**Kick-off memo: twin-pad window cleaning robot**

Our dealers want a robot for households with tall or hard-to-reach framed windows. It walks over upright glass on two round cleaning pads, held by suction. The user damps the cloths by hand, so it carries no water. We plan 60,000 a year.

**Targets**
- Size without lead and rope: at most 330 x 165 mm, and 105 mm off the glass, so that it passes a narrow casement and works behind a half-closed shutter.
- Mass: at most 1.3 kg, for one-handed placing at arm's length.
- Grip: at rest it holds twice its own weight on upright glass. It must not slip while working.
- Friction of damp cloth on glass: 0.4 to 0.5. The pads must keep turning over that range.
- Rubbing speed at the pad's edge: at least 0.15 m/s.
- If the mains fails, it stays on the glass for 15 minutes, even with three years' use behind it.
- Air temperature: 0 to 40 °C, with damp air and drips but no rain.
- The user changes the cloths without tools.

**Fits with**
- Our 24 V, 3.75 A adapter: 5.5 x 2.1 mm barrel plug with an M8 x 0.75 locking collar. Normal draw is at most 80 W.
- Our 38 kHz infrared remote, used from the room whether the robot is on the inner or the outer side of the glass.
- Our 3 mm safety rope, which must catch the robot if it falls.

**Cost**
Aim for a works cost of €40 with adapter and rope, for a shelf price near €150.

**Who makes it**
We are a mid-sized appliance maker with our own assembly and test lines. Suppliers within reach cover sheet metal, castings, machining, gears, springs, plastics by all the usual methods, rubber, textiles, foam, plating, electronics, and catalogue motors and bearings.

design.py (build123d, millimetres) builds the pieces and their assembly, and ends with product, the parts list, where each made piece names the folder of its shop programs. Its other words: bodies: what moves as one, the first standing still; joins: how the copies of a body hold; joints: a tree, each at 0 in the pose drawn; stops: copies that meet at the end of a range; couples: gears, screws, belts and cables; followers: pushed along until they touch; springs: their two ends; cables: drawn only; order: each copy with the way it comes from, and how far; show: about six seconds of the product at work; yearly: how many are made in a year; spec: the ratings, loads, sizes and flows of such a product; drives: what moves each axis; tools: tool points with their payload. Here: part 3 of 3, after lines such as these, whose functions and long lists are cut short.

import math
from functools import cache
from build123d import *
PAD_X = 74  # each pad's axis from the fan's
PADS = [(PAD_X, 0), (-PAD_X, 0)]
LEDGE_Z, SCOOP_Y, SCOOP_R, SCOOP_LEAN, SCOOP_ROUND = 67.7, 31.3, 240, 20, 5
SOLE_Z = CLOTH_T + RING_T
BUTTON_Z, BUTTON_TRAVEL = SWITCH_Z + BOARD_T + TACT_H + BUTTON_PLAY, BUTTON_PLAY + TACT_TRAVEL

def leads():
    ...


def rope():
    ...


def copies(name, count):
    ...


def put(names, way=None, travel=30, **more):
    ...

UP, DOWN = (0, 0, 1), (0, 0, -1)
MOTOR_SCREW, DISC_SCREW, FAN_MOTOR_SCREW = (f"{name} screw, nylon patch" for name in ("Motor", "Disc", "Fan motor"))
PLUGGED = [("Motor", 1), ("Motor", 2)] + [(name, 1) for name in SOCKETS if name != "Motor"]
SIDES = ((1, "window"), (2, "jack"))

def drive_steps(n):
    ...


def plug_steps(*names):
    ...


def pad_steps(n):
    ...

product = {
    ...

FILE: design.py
    # Pad torque: 0.010 N m (0.016 at the current limit) x 4 x 75 x 0.5 for the greased gears; 7200 rpm / 300 = 24 rpm.
    "drives": [
        *[{"joint": f"{side} pad", "by": [f"Drive motor-{n}", f"Drive rotor-{n}"], "rated": 1.5, "peak": 2.4, "speed": 144} for n, side in SIDES],
        {"joint": "fan", "by": ["Fan motor-1", "Fan rotor-1"], "rated": 0.016, "peak": 0.03, "speed": 168000},
    ],
    "tools": [{"on": "Cloth-1", "at": [PAD_X, 0, 0], "payload_kg": 0.02}],  # the water in a damp cloth
    # Rails: 24 V 3.75 A from the adapter, through jack, supply lead, 5 A fuse and a diode, to the motor rail;
    #   fan 2.3 A, pads 2 x 0.47 A and logic 0.02 A make 3.26 A, and 3.72 A with both pads at their limit;
    #   14.8 V 1.4 A from the battery, through its lead, a 3 A fuse, a latching switch and a diode, to the same rail;
    #   on it the pads stop and the fan is held at 19500 rpm, which takes 11 V: 20 W for 25 minutes (20 with an aged pack),
    #   and 1450 Pa on two circles of 130 hold 15.4 N at a friction of 0.4, against 11.3 N of weight;
    #   16.74 V 0.2 A from the charger to the battery, only while the fan stands; 3.3 V 0.1 A from a step-down converter for the logic.
    # Window and jack motors: one DRV8870 bridge each with a current shunt, limited to 0.7 A, by the motor leads.
    # Fan: the motor rail, a speed signal and a tacho line, by the fan lead; its driver is built in. It runs on through a reset of the controller.
    # Button: latches the supply on and, by the controller's input, cuts the drives; button lead.
    # Pressure sensor: on the main board, with its hose to the duct; as the suction falls the pads back off and the buzzer sounds.
    # Lamps and upper receiver: lamp lead. Lower lamp and receiver: underside lead. Thermistor: battery lead.
    # The inertial sensor and the buzzer sit on the main board. There are no brakes and no encoders.
    "cables": leads() + rope(),
    "order": [
        put("Base-1"), put("Underside window-1", UP), put("Underside board-1", UP), put(["Board screw-5", "Board screw-6"], UP),
        *drive_steps(1), *drive_steps(2),
        {"group": "cover", "steps": [put("Inner cover-1"), put("Duct gasket-1", DOWN), put("Fan gasket-1", UP)]},
        put("@cover", UP), put(copies("Cover screw", 6), UP),
        {"group": "wheel of the fan", "steps": [put("Impeller-1"), put("Impeller shroud-1", DOWN)]},
        {"group": "fan", "steps": [put("Fan seat-1"), put(["Fan motor-1", "Fan rotor-1"], UP), put(copies(FAN_MOTOR_SCREW, 3), DOWN), put("@wheel of the fan", DOWN), put("Impeller nut-1", DOWN)]},
        # The wheel is balanced on its motor, in two planes to G 6.3, by milling its rings. The lead lies in open notches under the hood.
        put("@fan", UP), put(copies("Fan screw", 4), UP), put("Fan hood-1", UP), put(copies("Hood screw", 2), UP),
        put("Battery pad-1", UP), put("Battery-1", UP), put("Battery pad-2", UP),
        {"group": "main board", "steps": [put("Main board-1"), put([f"{name} socket-{n}" for name, n in PLUGGED] + ["Pressure sensor-1"], UP)]},
        put("@main board", UP), put(copies("Board screw", 4), UP), put("Sensor hose-1", UP), *plug_steps("Motor", "Battery", "Fan", "Underside"),
        {"group": "switch", "steps": [put("Switch board-1"), put(["Tact switch-1", "Tact plunger-1"], UP)]},
        {"group": "lamps", "steps": [put("Lamp board-1"), put("Infrared receiver-1", UP)]},
        {"group": "shell", "steps": [
            put("Top shell-1"), put("Vent insert-1", (0, 1, 0)), put("Vent insert-2", (0, -1, 0)), put("Receiver window-1", (1, 0, 1)), put("Lamp panel-1", UP),
            put("Badge rim-1", UP), put("Badge-1", UP), put("Jack nut-1", UP), put("Power jack-1", DOWN, 45), put("Button surround-1", UP), put("Button-1", DOWN, 45),
            put("Button spring-1", DOWN, 45),
            put("@switch", DOWN, 45), put(["Board screw-9", "Board screw-10"], DOWN), put("@lamps", DOWN, 55), put(["Board screw-7", "Board screw-8"], DOWN)]},
        # A fixture holds the shell 60 above the base, on the slack of its three leads, while their plugs go in.
        *plug_steps("Lamp", "Button", "Supply"),
        put("@shell", UP, 60), put(copies("Shell screw", 6), DOWN, 45),
        *pad_steps(1), *pad_steps(2),
        put("Snap hook-1", UP),
    ],
    "show": [
        {"light": True, "move": {"button": BUTTON_TRAVEL}, "seconds": 0.3},
        {"move": {"button": 0, "fan": 720}, "seconds": 0.6},
        {"move": {"jack pad": 20, "window pad": 140, "fan": 2880}, "seconds": 1.5},
        {"move": {"jack pad": -20, "window pad": -120, "fan": 6480}, "seconds": 2.8},
        {"move": {"jack pad": 0, "window pad": 0, "fan": 8280}, "seconds": 1.3},
    ],
    "spec": {
        "size": [295, None, 92], "grams": 1150, "volts": 24, "watts": 80, "rpm": 28000, "celsius": [0, 40],
        # 3000 Pa of suction press each pad on the glass with 40 N
        "loads": [load for n, side in SIDES for load in ({"on": f"Vaned disc-{n}", "newtons": 40, "way": list(DOWN)}, {"joint": f"{side} pad", "newton_metres": 2.4})],
        "flows": [{"of": "air", "in": [x + 6, y + 22, SOLE_Z + 4], "out": [0, -SCOOP_Y + 3, LEDGE_Z + 7], "bore": 6} for x, y in PADS],
    },
}
